We need a tall pillow block: a bearing in a foot-mounted housing that carries a shaft well clear of the frame. It's for people who build and repair conveyors, fans and farm machines. Their shafts are plain 31.75 mm (1 1/4 inch) bar to h7 with no keyway, and the unit slides on from the end. The shaft centre has to sit 95 mm above the rail, within 0.3 mm. The rails are already drilled for two M14 or 1/2 inch bolts 127 mm apart, and on old frames each hole can be 3 mm out along that line. Keep it within 185 x 70 mm on the rail, 175 mm high over everything, and 2.4 kg.

Figure on 2.5 kN pulling down or sideways at 500 rpm for 20,000 hours, with up to 500 N of end push either way. A jammed load can drop 12 kN straight down on a standing shaft. Lightly loaded fans run at 1,500 rpm, and some drives reverse. Welded frames leave shafts up to 2 degrees out of line, and the bearing must still take grease at that angle. It lives in dust and chaff, sometimes damp, from -15 to 80 °C. Farmers will grease it in place with an ordinary gun (SAE J534 coupler) and fit it with hand tools. A worn bearing shouldn't mean scrapping the housing.

We'd make about 20,000 a year, and it has to be cheap, because people buy these on price. We're a bearing maker with a small iron foundry. Assembly is by hand at benches with small presses, so don't count on an assembly machine, and stick to stock sizes for balls and small hardware.

# The design

**What the shaft asks for**

At 500 rpm, 20,000 hours is 600 million turns. At 2.5 kN that needs a dynamic rating of 2.5 × 600^(1/3) = 21.1 kN. The 500 N end push is a fifth of the radial load, too little to shorten the life of a deep-groove ball bearing. The jammed load needs a static rating above 12 kN.

**Choosing the balls**

Nine stock balls of 9.525 mm would make a smaller, cheaper bearing. They give a static rating of 13.8 × 9 × 9.525² = 11.3 kN, which is short of the shock, and about 19.4 kN dynamic, which is short of the life. Nine balls of 11.112 mm (7/16 inch) on a 53.5 mm circle give 13.8 × 9 × 11.112² = 15.3 kN static and 1.3 × 59.8 × 9^(2/3) × 11.112^1.8 = 25.7 kN dynamic. Life becomes (25.7/2.5)³ = 1,090 million turns, or about 36,000 hours.

One row in deep grooves takes the end push both ways and holds the rings together. Both rings are 100Cr6 with hardened raceways.

**Following a shaft that is out of line**

A two-row self-aligning bearing in a plain bore would tilt inside itself. It takes thrust less well, and its seals would have to follow the tilt. I put the tilt outside instead. The outer ring is a slice of a 72 mm sphere, 20 mm wide, in a hollow spherical seat, so rings and seals tilt together. The seat is matched 0 to 0.01 mm tight. A bar can move the insert, and then it stays where it is put.

The seat must trap the sphere and still let it out. A split housing does that with two castings, a machined joint and more bolts. I keep one casting, with two loading slots cast into the seat from the rear, 23 mm high for the 20 mm ring. The insert goes in edgewise and swings through 90 degrees. A 3 mm spring pin in the outer ring lies in one slot and stops the ring after about 15 degrees of creep.

**Lifting the centre to 95 mm**

A low block on a riser would reach the height. It adds a bolted joint and two more machined faces to the height error. On a one-piece pedestal the height depends only on the milled soles and the turned seat.

A solid pedestal is too heavy. Filling the window between the ribs flush with the head adds about 3,150 mm² × 20 mm of iron, or 0.45 kg, and takes the unit from 2.1 to 2.55 kg. So two ribs run from the head to the feet, with a 10 mm web between them. The ribs flare from the 30 mm head to the 60 mm feet. Under the 12 kN shock, ribs and web together see about 12,000/1,290 = 9 MPa.

The bolt slots are 23 × 17 mm, which lets an M14 bolt sit 4.5 mm off centre along the rail.

**Gripping a plain shaft**

An eccentric collar tightens in one direction of rotation, and some of these drives reverse. A tapered sleeve grips evenly but adds ground parts. I use two 5/16-24 cup-point set screws, 120 degrees apart, in an extension of the inner ring. At 8 N m each pushes with about 8/(0.2 × 0.00794) = 5 kN. The ring wall there is 7.5 mm, enough for five full threads. The screws sit 18.4 mm in front of the ball row, so a key passes 1.1 mm clear of the head.

**Dirt out, grease through**

Each side has two barriers. A pressed steel flinger turns with the inner ring and leaves a 0.8 mm gap at its rim. Behind it, a fixed nitrile lip rubs on the ring's 46.8 mm shoulder. At 1,500 rpm the lip sees π × 0.0468 × 25 = 3.7 m/s, against the 10 m/s or so that nitrile lips stand. The lip leans outward, so surplus grease can lift it and leave.

Grease enters by a nipple on top, runs round a 3 mm groove in the seat, and passes through a 1.5 mm hole in the outer ring. At 2 degrees the hole shifts 36 × sin 2° = 1.3 mm and still overlaps the groove by 1 mm. The groove lies in front of the loading slots, with 1.7 mm of seat between them. A tethered cap keeps the nipple clean.

**Making 20,000 a year**

The housing is sand cast in iron on its side. The mould parts in the middle plane of the web, with 1.5 degrees of draft and rounded corners. Fabricating it would cost more labour per piece. The rings are forged, turned, hardened and ground. Their holes are made before hardening, and the set-screw threads lie outside the inner ring's hard zone.

Cage halves, seal carriers and flingers are stamped from DC01 strip. The lips are moulded onto their carriers, and the cap is injection moulded in TPE. Balls, rivets, set screws, spring pin and nipple are bought in stock sizes.

**Putting it together at a bench**

1. Push the inner ring 6.7 mm aside and feed the balls into the crescent. The last goes in with the outer ring sprung slightly oval.
2. Spread the balls, then rivet the cage halves round them.
3. Grease, roll the seal rims into the outer ring, and press on the flingers.
4. Fit the pin and start the set screws.
5. Pass the insert into the slots and swing it upright, with its grease hole on the groove's side.
6. Put the cap's ring over the nipple thread, tighten the nipple, and close the cap.

**Check against the brief**

- Shaft: met. The bore is 31.75 mm, 0 to +0.018, so an h7 bar (0 to −0.025) has 0 to 0.043 mm of play.
- Centre height: 95 mm nominal; the 0.3 mm is to be tested on machined castings.
- Bolts: met, with 4.5 mm of shift against 3.
- Size: met, at 166 × 60 × 155 mm over the cap, against 185 × 70 × 175.
- Mass: met, at 2.1 kg against 2.4.
- Life at 2.5 kN: met by calculation for a downward pull, at 36,000 hours. To be tested for a sideways pull, which presses the outer ring over a loading slot.
- Sideways pull: it tries to lift the bolt on the side away from the pull with 2,500 × 95/146 = 1.6 kN, against about 29 kN of clamp at 80 N m. Stress in the foot under that bolt is estimated at 69 MPa and is to be tested.
- 12 kN downward: met in the bearing, against 15.3 kN static. The pedestal's 9 MPa is only a mean; the peak stress in the casting is to be worked out.
- End push: the bearing takes it. The screws' grip is about 0.12 × 15 kN = 1.8 kN, to be tested on real shafts.
- 1,500 rpm and reversing: the lip speed suits nitrile and the screws hold both ways; running heat is to be tested.
- Two degrees with grease: met. The path stays open to 3 degrees.
- Dust, damp and -15 to 80 °C: to be tested, once the ring faces have a coating against rust.
- Ordinary grease gun and hand tools: met, with an SAE J534 nipple and screws for a 5/32 inch key.
- Replaceable bearing: the insert swings out, but the unit must first come off the shaft. A new insert isn't matched to the old seat, so its grip there is to be tested.
- Price: not costed. Piece cost and bench time at 20,000 a year must be known before release.

These weak spots remain:

- From 3 to 5 degrees of tilt the insert runs on its first fill. 
- A sideways pull loads the outer ring where a slot leaves it unsupported from 2.5 mm in front of the ball row to the rear. This is open until the ring's bending is worked out; if that costs too much life, the slots must turn 45 degrees, so that neither a sideways nor a downward pull points at one.
- At 2 degrees the key touches the head on the near side (42.6 × sin 2° = 1.5 mm), so the fitter turns the screw round to the open side.
- The ring faces are bare steel and will rust in the damp. They need a coating, which isn't in the model yet.
- The turning screws have no guard, so the machine must cover them. Where it doesn't, the unit needs an end cover that lets the shaft through, which isn't in the model yet. The screws need checking after the first hours.

design.py (build123d, millimetres) builds the pieces and their assembly, and ends with product, the parts list, where each made piece names the folder of its shop programs. Its other words: bodies: what moves as one, the first standing still; joins: how the copies of a body hold; joints: a tree, each at 0 in the pose drawn; holds_by: the pair that keeps a setting, or hand, or load; stops: copies that meet at the end of a range; couples: gears, screws, belts and cables; springs: their two ends; order: each copy with the way it comes from, and how far; show: about six seconds of the product at work; stands: false if it is held, hung or bolted down; mounted: what a wall, door or bench holds; set: formed after fitting; comes_out: pulls right out; part_of: the larger machine; limbs: a latch, tab or flap that bends as part of its piece; carries: the load of its use; yearly: how many are made in a year; spec: the ratings, loads, sizes and flows of such a product; turn: leaves its place by turning; aside: pushed off its place meanwhile; tolerances: datums, sizes and fits that matter, by piece.

FILE: design.py
"""High-base pillow block: a sealed set-screw insert bearing in a cast pedestal."""
from math import cos, radians, sin

from build123d import *
from build123d.topology import topo_explore_connected_faces


# Housing, at the parting plane y = 0
CENTRE_H, LENGTH, BASE_W = 95, 166, 60
HEAD_R, HEAD_W = 45, 30  # a key in a set screw passes 1 in front of the head
RIB_IN, RIB_LEAN, FLARE_H = 33, 1.5, 52
ARCH_R, ARCH_CORNER = 43, 5
FOOT_IN, HEEL_H, TOE_H, TOE_R = 24, 18.5, 15, 5
WEB_T, WEB_Z, WEB_R = 10, 5.5, 1.5
DISH_D, DISH_SLOPE = 77, 12
PAD_L, PAD_W, PAD_H, PAD_SLOPE = 38, 32, 18, 25
BOLT_PITCH, SLOT_L, SLOT_W = 127, 23, 17
HOLLOW_X, HOLLOW_L, HOLLOW_W, HOLLOW_H = 55, 44, 24, 4  # relief under each foot, narrower than the bolt's washer
DRAFT, EDGE_R, CORNER_R, ROOT_R = 1.5, 2, 3.5, 3
SPHERE_D, SEAT_W = 72, 21  # ISO 3228 spherical seat, J7
SEAT_GRIP = 0.005  # inserts are matched to seats, 0 to 0.01 tight: a bar swings them, and they stay
SEAT_D = SPHERE_D - SEAT_GRIP
LOADING_W, LOADING_R, LOADING_PAST = 23, 39, 2.5  # loading slots, open to the rear
GREASE_Y, GROOVE_W, GROOVE_R = 5.7, 3, 36.8  # grease groove in the seat
PORT_Y = 4  # the port runs through into the seat and cuts the groove
PORT_D, PORT_PITCH, PORT_DEPTH, PORT_MOUTH = 6.35, 0.907, 10, 7  # 1/4-28 UNF, countersunk
SPOT_D, SPOT_Z = 13, 139

# UC207-20 insert to ISO 9628; z runs from the ball row toward the set screws
BORE, SHOULDER_D, INNER_W, PLAIN_END = 31.75, 46.8, 42.9, 17.5  # bore 0 to +0.018, for a 1 1/4 inch shaft
LONG_END = INNER_W - PLAIN_END
BORE_CHAMFER, RING_CHAMFER = 1.5, 0.5
OUTER_W = 20
LAND_D, RECESS_D, RECESS_Z = 60.2, 64.8, 7.2  # lands and seal recesses
SEAL_GROOVE_D, SEAL_GROOVE_W = 65.8, 2
BALLS, BALL_D, PITCH_D = 9, 11.112, 53.5  # 7/16 inch balls
RACE_R, RADIAL_PLAY = 5.75, 0.016
INNER_RACE = (PITCH_D - BALL_D - RADIAL_PLAY) / 2 + RACE_R  # radii of the raceways' centres
OUTER_RACE = (PITCH_D + BALL_D) / 2 - RACE_R
FEED_D, FEED_ANGLE = 1.5, 90  # grease hole in the outer ring
PIN_D, PIN_L, PIN_WALL, PIN_Z, PIN_FOOT = 3, 4, 0.6, -4.5, 33.2  # stop pin as fitted, 3.4 across when free
# ASME B18.3 cup point set screws, 5/16-24 UNF x 5/16, for a 5/32 inch key
SCREW_D, SCREW_PITCH, SCREW_L, SCREW_KEY, SCREW_SOCKET, SCREW_CUP = 7.94, 1.058, 7.94, 3.97, 4, 4.2
SCREW_Z, SCREW_ANGLES = LONG_END - 7, (38, 158)
SCREW_BACK = 0.2  # the tips stand this far clear of the bore
CAGE_W, CAGE_T, CAGE_BEND, POCKET_PLAY = 5.6, 0.8, 2.5, 0.2
RIVET_D, RIVET_HOLE, RIVET_HEAD, RIVET_RISE = 1.5, 1.6, 2.6, 0.9  # as set, from a shank 3.4 long
SHEET_T, BEND_R, PRESS_FIT = 0.5, 1, 0.1
HUB_LIMIT = 0.04  # each way on the flinger's sized bore, so that the largest still grips
CARRIER_BORE, BOND_D = 51.6, 57  # the rubber is bonded round the carrier's bore
LIP_T, LIP_Z, LIP_GRIP = 0.8, 7.7, 0.25  # as moulded; fitted, it clears the flinger by 0.9
SEAL_PARTING = LIP_Z + 0.3  # the flash lies behind the sealing edge
FLINGER_D, FLINGER_Z, FLINGER_RIM, FLINGER_HUB = 63.2, 10.3, 8.7, 13.3

# Grease nipple, SAE J534 with a long 1/4-28 taper thread; z = 0 is under the hexagon
# The taper locks and seals in the port, and the hexagon bears on nothing; drawn parallel
NIPPLE_AF, NIPPLE_HEX, NIPPLE_H, NIPPLE_THREAD, NIPPLE_TURN = 7.94, 3, 10.5, 9.1, 40
NIPPLE_Z = SPOT_Z + 2.2  # tight, it has 7 turns in the iron and a turn to spare over the cap's ring
NIPPLE_HEAD, NIPPLE_NECK, NIPPLE_TIP, NECK_Z, CROWN_Z = 6.5, 5, 4, 6, 7.5  # under the cap
CHECK_D, CHECK_Z, CHECK_LIFT, CHAMBER_D, OUTLET_D = 2.5, 9.5, 1, 3, 1.6
SPRING_D, SPRING_WIRE, SPRING_L = 2.4, 0.3, 8.6  # as fitted, 11 long when free

# Dust cap; z = 0 is under its ring
CAP_D, CAP_H, CAP_CROWN, BRIM_D, BRIM_T = 10, 15, 0.2, 11.5, 1
RING_D, RING_HOLE, RING_T = 12, 7, 1.3
CAP_MOUTH, CAP_TAPER = RING_T + NIPPLE_HEX, 0.1
STRAP_W, STRAP_T, LOOP_X, TAB_L = 3, 0.9, 5.2, 13
LOOP_Z = (CAP_H + RING_T - STRAP_T) / 2
CAP_BEAD = 0.3

TILT, SWING = 5, 90  # the insert aligns (to 3 with its grease hole on the groove), and swings edgewise to come out
CREEP = 15.5  # the outer ring turns so far before its pin meets the wall of a loading slot
CRESCENT = (LAND_D - SHOULDER_D) / 2  # the inner ring moves aside so far to let the balls in

INSERT = Plane(origin=(0, 0, CENTRE_H), x_dir=(1, 0, 0), z_dir=(0, -1, 0))
PORT, HEXAGON, CAP = (Pos(0, -PORT_Y, z) for z in (SPOT_Z, NIPPLE_Z, NIPPLE_Z - RING_T))
POCKETS = PolarLocations(PITCH_D / 2, BALLS).locations
RIVETS = PolarLocations(PITCH_D / 2, BALLS, 180 / BALLS).locations
ABOVE, BELOW = (Align.CENTER, Align.CENTER, Align.MIN), (Align.CENTER, Align.CENTER, Align.MAX)


def arch(sole):
    """Front outline of head, ribs and feet; the feet reach down to z = sole."""
    with BuildSketch() as outline:
        with BuildLine():
            head = CenterArc((0, CENTRE_H), HEAD_R, -RIB_LEAN, 90 + RIB_LEAN)
            root = head @ 0 - (head % 0) * (CENTRE_H - TOE_H)
            Polyline(head @ 1, (0, CENTRE_H), (RIB_IN, CENTRE_H), (RIB_IN, TOE_H), root, head @ 0)
        make_face()
        Polygon((FOOT_IN, sole), (LENGTH / 2, sole), (LENGTH / 2, TOE_H), (FOOT_IN, HEEL_H), align=None)
        mirror(about=Plane.YZ)
        with Locations((0, CENTRE_H)):
            Circle(ARCH_R)
        fillet(outline.vertices().filter_by_position(Axis.Y, FLARE_H, CENTRE_H - HEAD_R / 2), ARCH_CORNER)
        fillet(outline.vertices().filter_by_position(Axis.Y, TOE_H + 1, HEEL_H + 1), CORNER_R)
    return outline.sketch


def creases(body):
    """The edges at which two faces meet at an angle."""
    for edge in body.edges():
        one, other = (Face(f).normal_at(edge @ 0.5) for f in topo_explore_connected_faces(edge, body.part))
        if one.get_angle(other) > 10:
            yield edge


def pad_outline(inset=0):
    """The washer's seat on the right foot; it runs into the rib."""
    with BuildSketch() as outline:
        with Locations((BOLT_PITCH / 2, 0)):
            SlotOverall(PAD_L - 2 * inset, PAD_W - 2 * inset)
            Rectangle((BOLT_PITCH - RIB_IN - HEAD_R) / 2, PAD_W - 2 * inset, align=(Align.MAX, Align.CENTER))
    return outline.sketch


def pedestal():
    """The solid outside of the casting; its feet run on below the mounting plane."""
    sole, top = -TOE_H, CENTRE_H + HEAD_R + 1
    with BuildPart() as pads:
        with BuildSketch(Plane.XY.offset(TOE_H - 1)):
            add(pad_outline())
            mirror(about=Plane.YZ)
        extrude(amount=PAD_H - TOE_H + 1, taper=PAD_SLOPE)
        fillet(pads.edges().filter_by_position(Axis.Z, PAD_H - 1, PAD_H + 1), ROOT_R)
    with BuildPart() as body:
        with BuildSketch(Plane.XZ):
            add(arch(sole))
        extrude(amount=BASE_W / 2 + 1)
        draft(body.faces().filter_by(lambda f: abs(f.normal_at().Y) < 0.5), Plane.XZ, DRAFT)
        with BuildSketch(Plane.YZ) as side:  # the ribs flare out to the width of the feet
            with BuildLine():
                edge = Polyline((-BASE_W / 2, HEEL_H), (-BASE_W / 2, sole - 1), (0, sole - 1), (0, top),
                                (-HEAD_W / 2, top), (-HEAD_W / 2, FLARE_H))
                TangentArc(edge @ 1, edge @ 0, tangent=(0, -1))
            make_face()
            fillet(side.vertices().sort_by_distance(edge @ 0)[0], CORNER_R)
        extrude(amount=LENGTH, both=True, mode=Mode.INTERSECT)
        fillet([e for e in body.edges().group_by(Axis.Y)[0] if abs(e.center().X) > LENGTH / 2 - TOE_R], TOE_R)
        fillet([e for e in creases(body) if e.center().Y < -1 and e.center().Z > sole + 1], EDGE_R)
        with BuildSketch(Plane.YZ):  # web
            with Locations((0, WEB_Z)):
                RectangleRounded(WEB_T, CENTRE_H, WEB_R, align=(Align.CENTER, Align.MIN))
        extrude(amount=(RIB_IN + HEAD_R) / 2, both=True)
        fillet(body.edges(Select.NEW), ROOT_R)
        add(pads.part)
        with BuildSketch(Plane.XZ.offset(HEAD_W / 2)):  # dish round the insert
            with Locations((0, CENTRE_H)):
                Circle(DISH_D / 2)
        extrude(amount=(SEAT_W - HEAD_W) / 2, taper=DISH_SLOPE, mode=Mode.SUBTRACT)
        fillet(body.edges(Select.LAST).filter_by(lambda e: e.is_closed), EDGE_R)
        split(bisect_by=Plane.XZ)
        mirror(about=Plane.XZ)
    return body.part


def foot_hollow(beyond=0):
    """Bolt slot and relief of the right foot, run on beyond its pad and sole."""
    with BuildPart() as hollow:
        with BuildSketch(Plane.XZ):
            with Locations((HOLLOW_X, HOLLOW_H)):
                RectangleRounded(HOLLOW_L, HOLLOW_H + CORNER_R + beyond, CORNER_R, align=(Align.CENTER, Align.MAX))
        extrude(amount=HOLLOW_W / 2, taper=DRAFT)
        fillet(hollow.edges().group_by(Axis.Y)[0], EDGE_R)
        mirror(about=Plane.XZ)
        with BuildSketch():
            with Locations((BOLT_PITCH / 2, 0)):
                SlotOverall(SLOT_L, SLOT_W)
        extrude(amount=PAD_H + 1 + beyond)
    return hollow.part


def loading_slots(reach):
    """The room through which the insert enters edgewise, up to y = reach."""
    with BuildPart() as slots:
        with BuildSketch(INSERT.offset(LOADING_PAST)) as section:
            Circle(LOADING_R)
            Rectangle(2 * HEAD_R, LOADING_W, mode=Mode.INTERSECT)
            fillet(section.vertices(), ROOT_R)
        extrude(amount=-reach - LOADING_PAST)
        fillet(slots.edges().group_by(Axis.Y)[0], EDGE_R)
    return slots.part


def make_housing():
    with BuildPart() as housing:
        add(pedestal())
        split(bisect_by=Plane.XY)
        with PolarLocations(0, 2):
            add(foot_hollow(), mode=Mode.SUBTRACT)
        add(loading_slots(HEAD_W), mode=Mode.SUBTRACT)
        with Locations(INSERT):
            Sphere(SEAT_D / 2, rotation=(0, 0, -90), mode=Mode.SUBTRACT)
        with Locations(INSERT.offset(GREASE_Y)):
            Cylinder(GROOVE_R, GROOVE_W, mode=Mode.SUBTRACT)
        with Locations(PORT):
            Cylinder(SPOT_D / 2, PORT_DEPTH, align=ABOVE, mode=Mode.SUBTRACT)
            CounterSinkHole(PORT_D / 2, PORT_MOUTH / 2, PORT_DEPTH, 90)
    return housing.part


def radial(angle, r, z):
    """A place on a ring, with its z pointing away from the shaft."""
    return Rot(0, 0, angle) * Pos(r, 0, z) * Rot(0, 90, 0)


def make_outer_ring():
    with BuildPart() as ring:
        with BuildSketch(Plane.XZ) as section:
            Circle(SPHERE_D / 2)
            with Locations((LAND_D / 2, 0)):
                Rectangle(OUTER_W, OUTER_W, align=(Align.MIN, Align.CENTER), mode=Mode.INTERSECT)
            chamfer(section.vertices().filter_by(lambda v: v.X > RECESS_D / 2 and abs(v.Y) > RECESS_Z), RING_CHAMFER)
            with GridLocations(0, OUTER_W + 2 * RECESS_Z, 1, 2):
                Rectangle(RECESS_D, OUTER_W, mode=Mode.SUBTRACT)
            with GridLocations(0, SEAL_GROOVE_W + 2 * RECESS_Z, 1, 2):
                Rectangle(SEAL_GROOVE_D, SEAL_GROOVE_W, mode=Mode.SUBTRACT)
            with Locations((OUTER_RACE, 0)):
                Circle(RACE_R, mode=Mode.SUBTRACT)
        revolve(axis=Axis.Z)
        with Locations(radial(FEED_ANGLE, 0, GREASE_Y)):
            Cylinder(FEED_D / 2, SPHERE_D, align=ABOVE, mode=Mode.SUBTRACT)
        with Locations(radial(0, PIN_FOOT, PIN_Z)):
            Cylinder(PIN_D / 2, PIN_L, align=ABOVE, mode=Mode.SUBTRACT)
    return ring.part


def make_inner_ring():
    with BuildPart() as ring:
        with BuildSketch(Plane.XZ) as section:
            with Locations((BORE / 2, -PLAIN_END)):
                Rectangle((SHOULDER_D - BORE) / 2, INNER_W, align=Align.MIN)
            chamfer(section.vertices().group_by(Axis.X)[0], BORE_CHAMFER)
            chamfer(section.vertices().group_by(Axis.X)[-1], RING_CHAMFER)
            with Locations((INNER_RACE, 0)):
                Circle(RACE_R, mode=Mode.SUBTRACT)
        revolve(axis=Axis.Z)
        with Locations([radial(a, 0, SCREW_Z) for a in SCREW_ANGLES]):
            Cylinder(SCREW_D / 2, SHOULDER_D, align=ABOVE, mode=Mode.SUBTRACT)
    return ring.part


def make_ball(d=BALL_D):
    with BuildPart() as ball:
        Sphere(d / 2)
    return ball.part


def cage_form(lift):
    """All that lies under a face of the cage: lift is 0 for the ball side, CAGE_T for the outside."""
    with BuildPart() as dome:
        with BuildSketch(Plane.XZ) as section:
            Circle(BALL_D / 2 + POCKET_PLAY + lift)
            with Locations((0, lift)):
                Rectangle(1.6 * BALL_D, BALL_D, align=(Align.CENTER, Align.MAX))
            fillet(section.vertices().sort_by_distance((0, 0))[:2], CAGE_BEND + CAGE_T - lift)
            split(bisect_by=Plane.YZ)
        revolve(axis=Axis.Z)
    with BuildPart() as form:
        with Locations((0, 0, lift)):
            Cylinder(SPHERE_D / 2, BALL_D, align=BELOW)
        with Locations(POCKETS):
            add(dome.part)
    return form.part


def make_cage_half():
    with BuildPart() as cage:
        with BuildSketch():
            Circle((PITCH_D + CAGE_W) / 2)
            Circle((PITCH_D - CAGE_W) / 2, mode=Mode.SUBTRACT)
            with Locations(RIVETS):
                Circle(RIVET_HOLE / 2, mode=Mode.SUBTRACT)
        extrude(amount=BALL_D)
        add(cage_form(CAGE_T), mode=Mode.INTERSECT)
        add(cage_form(0), mode=Mode.SUBTRACT)
    return cage.part


def make_rivet():
    with BuildPart() as rivet:
        with BuildSketch(Plane.XZ):
            with BuildLine():
                Polyline((0, RIVET_RISE), (0, -CAGE_T), (RIVET_D / 2, -CAGE_T), (RIVET_D / 2, 0), (RIVET_HEAD / 2, 0))
                TangentArc((0, RIVET_RISE), (RIVET_HEAD / 2, 0), tangent=(1, 0))
            make_face()
        revolve(axis=Axis.Z)
        mirror(about=Plane.XY.offset(-CAGE_T))
    return rivet.part


def drawn_ring(*middle):
    """A ring of sheet, from the corners (r, z) of its middle line."""
    with BuildPart() as ring:
        with BuildSketch(Plane.XZ):
            with BuildLine():
                FilletPolyline(*middle, radius=BEND_R + SHEET_T / 2)
            trace(line_width=SHEET_T)
        revolve(axis=Axis.Z)
    return ring.part


def carrier_line():
    rim, face = (SEAL_GROOVE_D - SHEET_T) / 2, RECESS_Z + SHEET_T / 2
    return (CARRIER_BORE / 2, face), (rim, face), (rim, RECESS_Z + SEAL_GROOVE_W)


def make_seal_carrier():
    """A steel cup, as set: its rim is rolled out into the outer ring's groove, between shoulder and ledge."""
    return drawn_ring(*carrier_line())


def flinger_line():
    hub, rim, face = (SHOULDER_D - PRESS_FIT + SHEET_T) / 2, (FLINGER_D - SHEET_T) / 2, FLINGER_Z - SHEET_T / 2
    return (hub, FLINGER_HUB), (hub, face), (rim, face), (rim, FLINGER_RIM)


def make_flinger():
    return drawn_ring(*flinger_line())


def make_seal_lip():
    """The lip leans outward, so that surplus grease lifts it and leaves round the flinger."""
    tip, root, back = SHOULDER_D / 2 - LIP_GRIP, CARRIER_BORE / 2, RECESS_Z + SHEET_T + LIP_T
    with BuildPart() as lip:
        with BuildSketch(Plane.XZ):
            Polygon((tip, LIP_Z), (root - LIP_T, RECESS_Z), (BOND_D / 2, RECESS_Z), (BOND_D / 2 - LIP_T, back),
                    (root - LIP_T / 2, back), (root - LIP_T, SEAL_PARTING), (tip + LIP_T / 2, LIP_Z + LIP_T),
                    (tip, SEAL_PARTING), align=None)
        revolve(axis=Axis.Z)
        add(make_seal_carrier(), mode=Mode.SUBTRACT)
    return lip.part


def make_set_screw():
    """Cup point on z = 0."""
    with BuildPart() as screw:
        Cylinder(SCREW_D / 2, SCREW_L, align=ABOVE)
        chamfer(screw.edges().group_by(Axis.Z)[0], (SCREW_D - SCREW_CUP) / 2 - 0.1)
        chamfer(screw.edges().group_by(Axis.Z)[-1], SCREW_PITCH / 2)
        Cone(SCREW_CUP / 2, 0, 0.3 * SCREW_CUP, align=ABOVE, mode=Mode.SUBTRACT)
        with BuildSketch(Plane.XY.offset(SCREW_L)):
            RegularPolygon(SCREW_KEY / 2, 6, major_radius=False)
        extrude(amount=-SCREW_SOCKET, mode=Mode.SUBTRACT)
    return screw.part


def make_stop_pin():
    with BuildPart() as pin:
        with BuildSketch():
            Circle(PIN_D / 2)
            Circle(PIN_D / 2 - PIN_WALL, mode=Mode.SUBTRACT)
            Rectangle(PIN_D, PIN_WALL / 2, align=(Align.MIN, Align.CENTER), mode=Mode.SUBTRACT)
        extrude(amount=PIN_L)
    return pin.part


def make_nipple():
    with BuildPart() as nipple:
        with BuildSketch():
            RegularPolygon(NIPPLE_AF / 2, 6, major_radius=False, rotation=NIPPLE_TURN)
        extrude(amount=NIPPLE_HEX)
        with BuildSketch(Plane.XZ):
            Polygon((0, -NIPPLE_THREAD), (PORT_D / 2, -NIPPLE_THREAD), (PORT_D / 2, NIPPLE_HEX), (NIPPLE_HEAD / 2, NIPPLE_HEX),
                    (NIPPLE_NECK / 2, NECK_Z - 1), (NIPPLE_NECK / 2, NECK_Z), (NIPPLE_HEAD / 2, CROWN_Z),
                    (NIPPLE_HEAD / 2, CROWN_Z + 1), (NIPPLE_TIP / 2, NIPPLE_H), (0, NIPPLE_H), align=None)
        revolve(axis=Axis.Z)
        Cylinder(CHAMBER_D / 2, CHECK_Z, align=ABOVE, mode=Mode.SUBTRACT)
        with Locations((0, 0, CHECK_Z)):
            Sphere(CHECK_D / 2, mode=Mode.SUBTRACT)
        Hole(OUTLET_D / 2)
    return nipple.part


def make_check_spring():
    with BuildPart() as spring:
        Cylinder(SPRING_D / 2, SPRING_L, align=ABOVE)
        Hole(SPRING_D / 2 - SPRING_WIRE)
    return spring.part


def cap_room():
    """The inside of the cup, with a bead that snaps under the nipple's head."""
    bore, crown = NIPPLE_HEAD / 2, RING_T + CROWN_Z
    with BuildPart() as room:
        with BuildSketch(Plane.XZ):
            Polygon((0, CAP_MOUTH), (RING_HOLE / 2, CAP_MOUTH), (bore - CAP_BEAD, crown - 2 * CAP_BEAD), (bore, crown),
                    (bore - CAP_TAPER, CAP_H - RING_T), (0, CAP_H - RING_T), align=None)
        revolve(axis=Axis.Z)
    return room.part


def make_dust_cap():
    with BuildPart() as cap:
        with BuildSketch(Plane.XZ):  # ring and cup
            Polygon((0, 0), (NIPPLE_AF / 2, 0), (RING_D / 2, RING_T - BRIM_T), (RING_D / 2, RING_T), (0, RING_T), align=None)
            Polygon((0, CAP_MOUTH), (CAP_D / 2, CAP_MOUTH), (CAP_D / 2, CAP_H - RING_T), (BRIM_D / 2, CAP_H - BRIM_T),
                    (BRIM_D / 2, CAP_H), (0, CAP_H + CAP_CROWN), align=None)
        revolve(axis=Axis.Z)
        with BuildSketch(Plane.XY.offset(RING_T)):  # tab
            SlotOverall(TAB_L, STRAP_W, align=(Align.MAX, Align.CENTER))
        extrude(amount=-STRAP_T)
        Cylinder(RING_HOLE / 2, RING_T, align=ABOVE, mode=Mode.SUBTRACT)
        with BuildSketch(Plane.YZ.offset(LOOP_X)):  # tether, moulded in its loop and not flat
            with Locations((0, RING_T - STRAP_T / 2)):
                Rectangle(STRAP_W, STRAP_T)
        revolve(axis=Axis((LOOP_X, 0, LOOP_Z), (0, -1, 0)), revolution_arc=180)
        add(cap_room(), mode=Mode.SUBTRACT)
    return cap.part


if __name__ == "__main__":
    insert = INSERT.location
    sides = [insert, insert * Rot(180, 0, 0)]
    ball, cage_half, rivet, screw = make_ball(), make_cage_half(), make_rivet(), make_set_screw()
    carrier, lip, flinger = make_seal_carrier(), make_seal_lip(), make_flinger()
    assembly = Compound(children=[
        Location() * make_housing(),  # Housing-1
        insert * make_outer_ring(),  # Outer ring-1
        insert * make_inner_ring(),  # Inner ring-1
        *[insert * place * ball for place in POCKETS],  # Ball
        *[side * cage_half for side in sides],  # Cage half
        *[insert * place * Pos(0, 0, CAGE_T) * rivet for place in RIVETS],  # Rivet
        *[side * carrier for side in sides],  # Seal carrier
        *[side * lip for side in sides],  # Seal lip
        *[side * flinger for side in sides],  # Flinger
        *[insert * radial(a, BORE / 2 + SCREW_BACK, SCREW_Z) * screw for a in SCREW_ANGLES],  # Set screw
        insert * radial(0, PIN_FOOT, PIN_Z) * make_stop_pin(),  # Stop pin-1
        HEXAGON * make_nipple(),  # Grease nipple-1
        HEXAGON * Pos(0, 0, CHECK_Z) * make_ball(CHECK_D),  # Check ball-1
        HEXAGON * make_check_spring(),  # Check spring-1
        CAP * make_dust_cap(),  # Dust cap-1
    ])


def copies(name, count):
    return [f"{name}-{n + 1}" for n in range(count)]


def outward(angle):
    return [cos(radians(angle)), 0, sin(radians(angle))]


CENTRE, FRONT, REAR = [0, 0, CENTRE_H], [0, -1, 0], [0, 1, 0]
SIDES = ((1, FRONT), (2, REAR))
CAGE_RATIO, ROLLING = (1 - BALL_D / PITCH_D) / 2, {"friction": True, "planet": True}
HINGE = Vector(LOOP_X, 0, LOOP_Z) + Vector(outward(-45)) * (CAP_H - RING_T) / 2  # where the tether bends
NIPPLE = "SAE J534 grease nipple, 1/4-28 taper, long thread"

product = {
    "name": "High-base pillow block bearing unit",
    "yearly": 20000,
    "pieces": {
        "Housing": {"folder": "housing", "material": "cast iron", "finish": "#293b34 paint"},
        "Outer ring": {"folder": "outer_ring", "material": "bearing steel 100Cr6", "finish": "steel"},
        "Inner ring": {"folder": "inner_ring", "material": "bearing steel 100Cr6", "finish": "steel"},
        "Cage half": {"folder": "cage_half", "material": "steel DC01", "finish": "steel"},
        "Seal carrier": {"folder": "seal_carrier", "material": "steel DC01", "finish": "phosphated steel", "set": True},
        "Seal lip": {"folder": "seal_lip", "material": "rubber NBR", "finish": "black rubber"},
        "Flinger": {"folder": "flinger", "material": "steel DC01", "finish": "blackened steel"},
        "Dust cap": {"folder": "dust_cap", "material": "TPE", "finish": "#0a9a1c plastic"},
        "Ball": {"bought": f"BALL {BALL_D}"},
        "Rivet": {"bought": f"RIVET {RIVET_D}x{2 * CAGE_T}"},
        "Set screw": {"bought": "cup point socket set screw 5/16-24 UNF x 5/16, ASME B18.3",
                      "material": "hardened steel", "finish": "blackened steel", "grams": 2,
                      "threads": [{"male": True, "d": SCREW_D, "pitch": SCREW_PITCH, "from": [0, 0, SCREW_L], "to": [0, 0, 0]}]},
        "Stop pin": {"bought": f"spring pin ISO 8752 {PIN_D} x {PIN_L}", "material": "spring steel", "finish": "steel", "grams": 0.14},
        "Grease nipple": {"bought": NIPPLE, "material": "steel", "finish": "zinc steel", "grams": 5,
                          "threads": [{"male": True, "d": PORT_D, "pitch": PORT_PITCH, "from": [0, 0, 0], "to": [0, 0, -NIPPLE_THREAD]}]},
        "Check ball": {"bought": NIPPLE, "material": "steel", "finish": "steel", "grams": 0.06},
        "Check spring": {"bought": NIPPLE, "material": "spring steel", "finish": "steel", "grams": 0.05},
    },
    "tolerances": {
        "Flinger": {"features": [{"at": [(SHOULDER_D - PRESS_FIT) / 2, 0, FLINGER_HUB - BEND_R], "size": [-HUB_LIMIT, HUB_LIMIT]}]},
    },
    "bodies": {
        "housing": ["Housing-1", "Grease nipple-1", "Check spring-1", "Dust cap-1"],
        "outer": ["Outer ring-1", "Stop pin-1", *copies("Seal carrier", 2), *copies("Seal lip", 2)],
        "inner": ["Inner ring-1", *copies("Flinger", 2)],
        "cage": [*copies("Cage half", 2), *copies("Rivet", BALLS)],
        **{name.lower(): [name] for name in copies("Ball", BALLS)},
        "screw 1": ["Set screw-1"],
        "screw 2": ["Set screw-2"],
        "check": ["Check ball-1"],
    },
    "joins": [
        *[[f"Seal carrier-{n}", "Outer ring-1", "crimp"] for n in (1, 2)],
        *[[f"Seal lip-{n}", f"Seal carrier-{n}", "overmould"] for n in (1, 2)],
        *[[f"Flinger-{n}", "Inner ring-1", "press"] for n in (1, 2)],
        ["Stop pin-1", "Outer ring-1", "press"],
        ["Dust cap-1", "Grease nipple-1", "snap"],
    ],
    "joints": [
        {"name": "align", "type": "ball", "on": "housing", "moves": "outer", "at": CENTRE, "axis": FRONT,
         "range": {"tilt": [-TILT, TILT], "lean": [-SWING, SWING], "turn": [-CREEP, CREEP]},
         "holds_by": ["Outer ring-1", "Housing-1"]},
        {"name": "shaft", "type": "hinge", "on": "outer", "moves": "inner", "at": CENTRE, "axis": FRONT},
        {"name": "orbit", "type": "hinge", "on": "outer", "moves": "cage", "at": CENTRE, "axis": FRONT},
        *[{"name": f"spin {n + 1}", "type": "hinge", "on": "cage", "moves": f"ball-{n + 1}", "axis": FRONT,
           "at": (INSERT.location * place).position} for n, place in enumerate(POCKETS)],
        # Inward, the set screws stop on that shaft: they touch it at 68 degrees, then bite 0.3
        *[{"name": f"lock {n}", "type": "screw", "on": "inner", "moves": f"screw {n}", "at": [0, -SCREW_Z, CENTRE_H],
           "axis": outward(a + 180), "pitch": SCREW_PITCH, "range": [-6 * 360, 180], "comes_out": True}
          for n, a in enumerate(SCREW_ANGLES, 1)],
        {"name": "check", "type": "slide", "on": "housing", "moves": "check", "at": [0, -PORT_Y, NIPPLE_Z + CHECK_Z],
         "axis": [0, 0, -1], "range": [0, CHECK_LIFT], "holds_by": "load"},
    ],
    "stops": [
        *[{"joint": "align.turn", "at": a, "between": ["Stop pin-1", "Housing-1"]} for a in (-CREEP, CREEP)],
        {"joint": "check", "at": 0, "between": ["Check ball-1", "Grease nipple-1"]},
    ],
    "couples": [
        {"follows": "orbit", "drive": "shaft", "ratio": CAGE_RATIO, "between": ["Ball-1", "Outer ring-1"], **ROLLING},
        *[{"follows": f"spin {n + 1}", "drive": "shaft", "ratio": -CAGE_RATIO * (PITCH_D / BALL_D + 1),
           "between": [name, "Inner ring-1"], **ROLLING} for n, name in enumerate(copies("Ball", BALLS))],
    ],
    "limbs": [{"name": "cap", "of": "Dust cap-1", "box": [[-BRIM_D, -BRIM_D, HINGE.Z], [CAP_H, BRIM_D, CAP_H + 1]],
               "at": CAP.position + HINGE, "axis": REAR, "range": [0, 100]}],
    "springs": [{"copy": "Check spring-1", "from": ["housing", [0, -PORT_Y, NIPPLE_Z]],
                 "to": ["check", [0, -PORT_Y, NIPPLE_Z + SPRING_L]]}],
    "order": [
        # The rubber is moulded onto its carrier, not put on
        *[{"group": f"seal {n}", "steps": [{"put": [f"Seal carrier-{n}"]}, {"put": [f"Seal lip-{n}"], "from": way, "travel": 10}]}
          for n, way in SIDES],
        {"group": "insert", "steps": [
            {"put": ["Outer ring-1"]},
            {"put": ["Inner ring-1"], "from": FRONT, "travel": 40},
            # The balls go in bunched, the last with the outer ring sprung oval, and are spread afterwards
            *[{"put": [name], "aside": {"Inner ring-1": [-CRESCENT, 0, 0]}, "path": [[-CRESCENT / 2, 0, 0], [0, 30, 0]],
               "turn": {"at": CENTRE, "axis": FRONT, "angle": (180 - n * 360 / BALLS) % 360 - 180}}
              for n, name in enumerate(copies("Ball", BALLS))],
            *[{"put": [f"Cage half-{n}"], "from": way, "travel": 30} for n, way in SIDES],
            # The rivets go in with one head and are upset; 5 g of lithium grease follows
            {"put": copies("Rivet", BALLS), "from": REAR, "travel": 30},
            *[{"put": [f"@seal {n}"], "from": way, "travel": 30} for n, way in SIDES],  # their rims are then rolled out
            # Each flinger is pressed by a sleeve that stops on its end of the inner ring, 1 short of the seal
            *[{"put": [f"Flinger-{n}"], "from": way, "travel": 30} for n, way in SIDES],
            {"put": ["Stop pin-1"], "from": outward(0), "travel": 10},
            *[{"put": [f"Set screw-{n}"], "from": outward(a), "travel": 20} for n, a in enumerate(SCREW_ANGLES, 1)],
        ]},
        {"group": "nipple", "steps": [
            {"put": ["Grease nipple-1", "Check ball-1", "Check spring-1"]},
            # Only its ring goes on here; the cup hangs aside until the nipple is tight
            {"put": ["Dust cap-1"], "from": [0, 0, -1], "travel": 25},
        ]},
        {"put": ["Housing-1"]},
        {"put": ["@insert"], "turn": {"at": CENTRE, "axis": [1, 0, 0], "angle": 90}, "from": REAR, "travel": 70},
        {"put": ["@nipple"], "from": [0, 0, 1], "travel": 15},
    ],
    "show": [
        {"move": {"align.tilt": TILT}, "seconds": 0.6},
        {"move": {"align.tilt": -TILT, "align.lean": TILT}, "seconds": 0.8},
        {"move": {"align.tilt": 0, "align.lean": 0}, "seconds": 0.6},
        {"move": {"lock 1": 180, "lock 2": 180}, "seconds": 0.6},
        {"move": {"shaft": 1080}, "seconds": 3, "steady": True},
        {"move": {"cap": 100}, "seconds": 0.6},
    ],
    "carries": [{"on": ["Inner ring-1"], "newtons": 15300}],  # static rating
    "stands": False,
    "mounted": ["Housing-1"],
    "part_of": "conveyor",
    "spec": {
        "size": [LENGTH, BASE_W, CAP.position.Z + CAP_H + CAP_CROWN],
        "grams": 2100,
        "mates": [["Inner ring-1", f"insert bore {BORE}"], ["Housing-1", "UCPH 207"],
                  ["Housing-1", f"holes {BOLT_PITCH}"], ["Housing-1", "1/4-28"]],
        "work": [{"drive": "shaft", "by": "motor", "out": "orbit", "travel": round(360 * CAGE_RATIO)}],
        # The pressure that opens the nipple; the lips vent the room behind it
        "flows": [{"of": "grease", "bar": 5, "in": [0, -PORT_Y, NIPPLE_Z + NIPPLE_H + 0.5],
                   "out": [0, -GREASE_Y, CENTRE_H + LAND_D / 2 + 0.5], "open": {"check": CHECK_LIFT}, "shut": {"check": 0}}],
    },
}
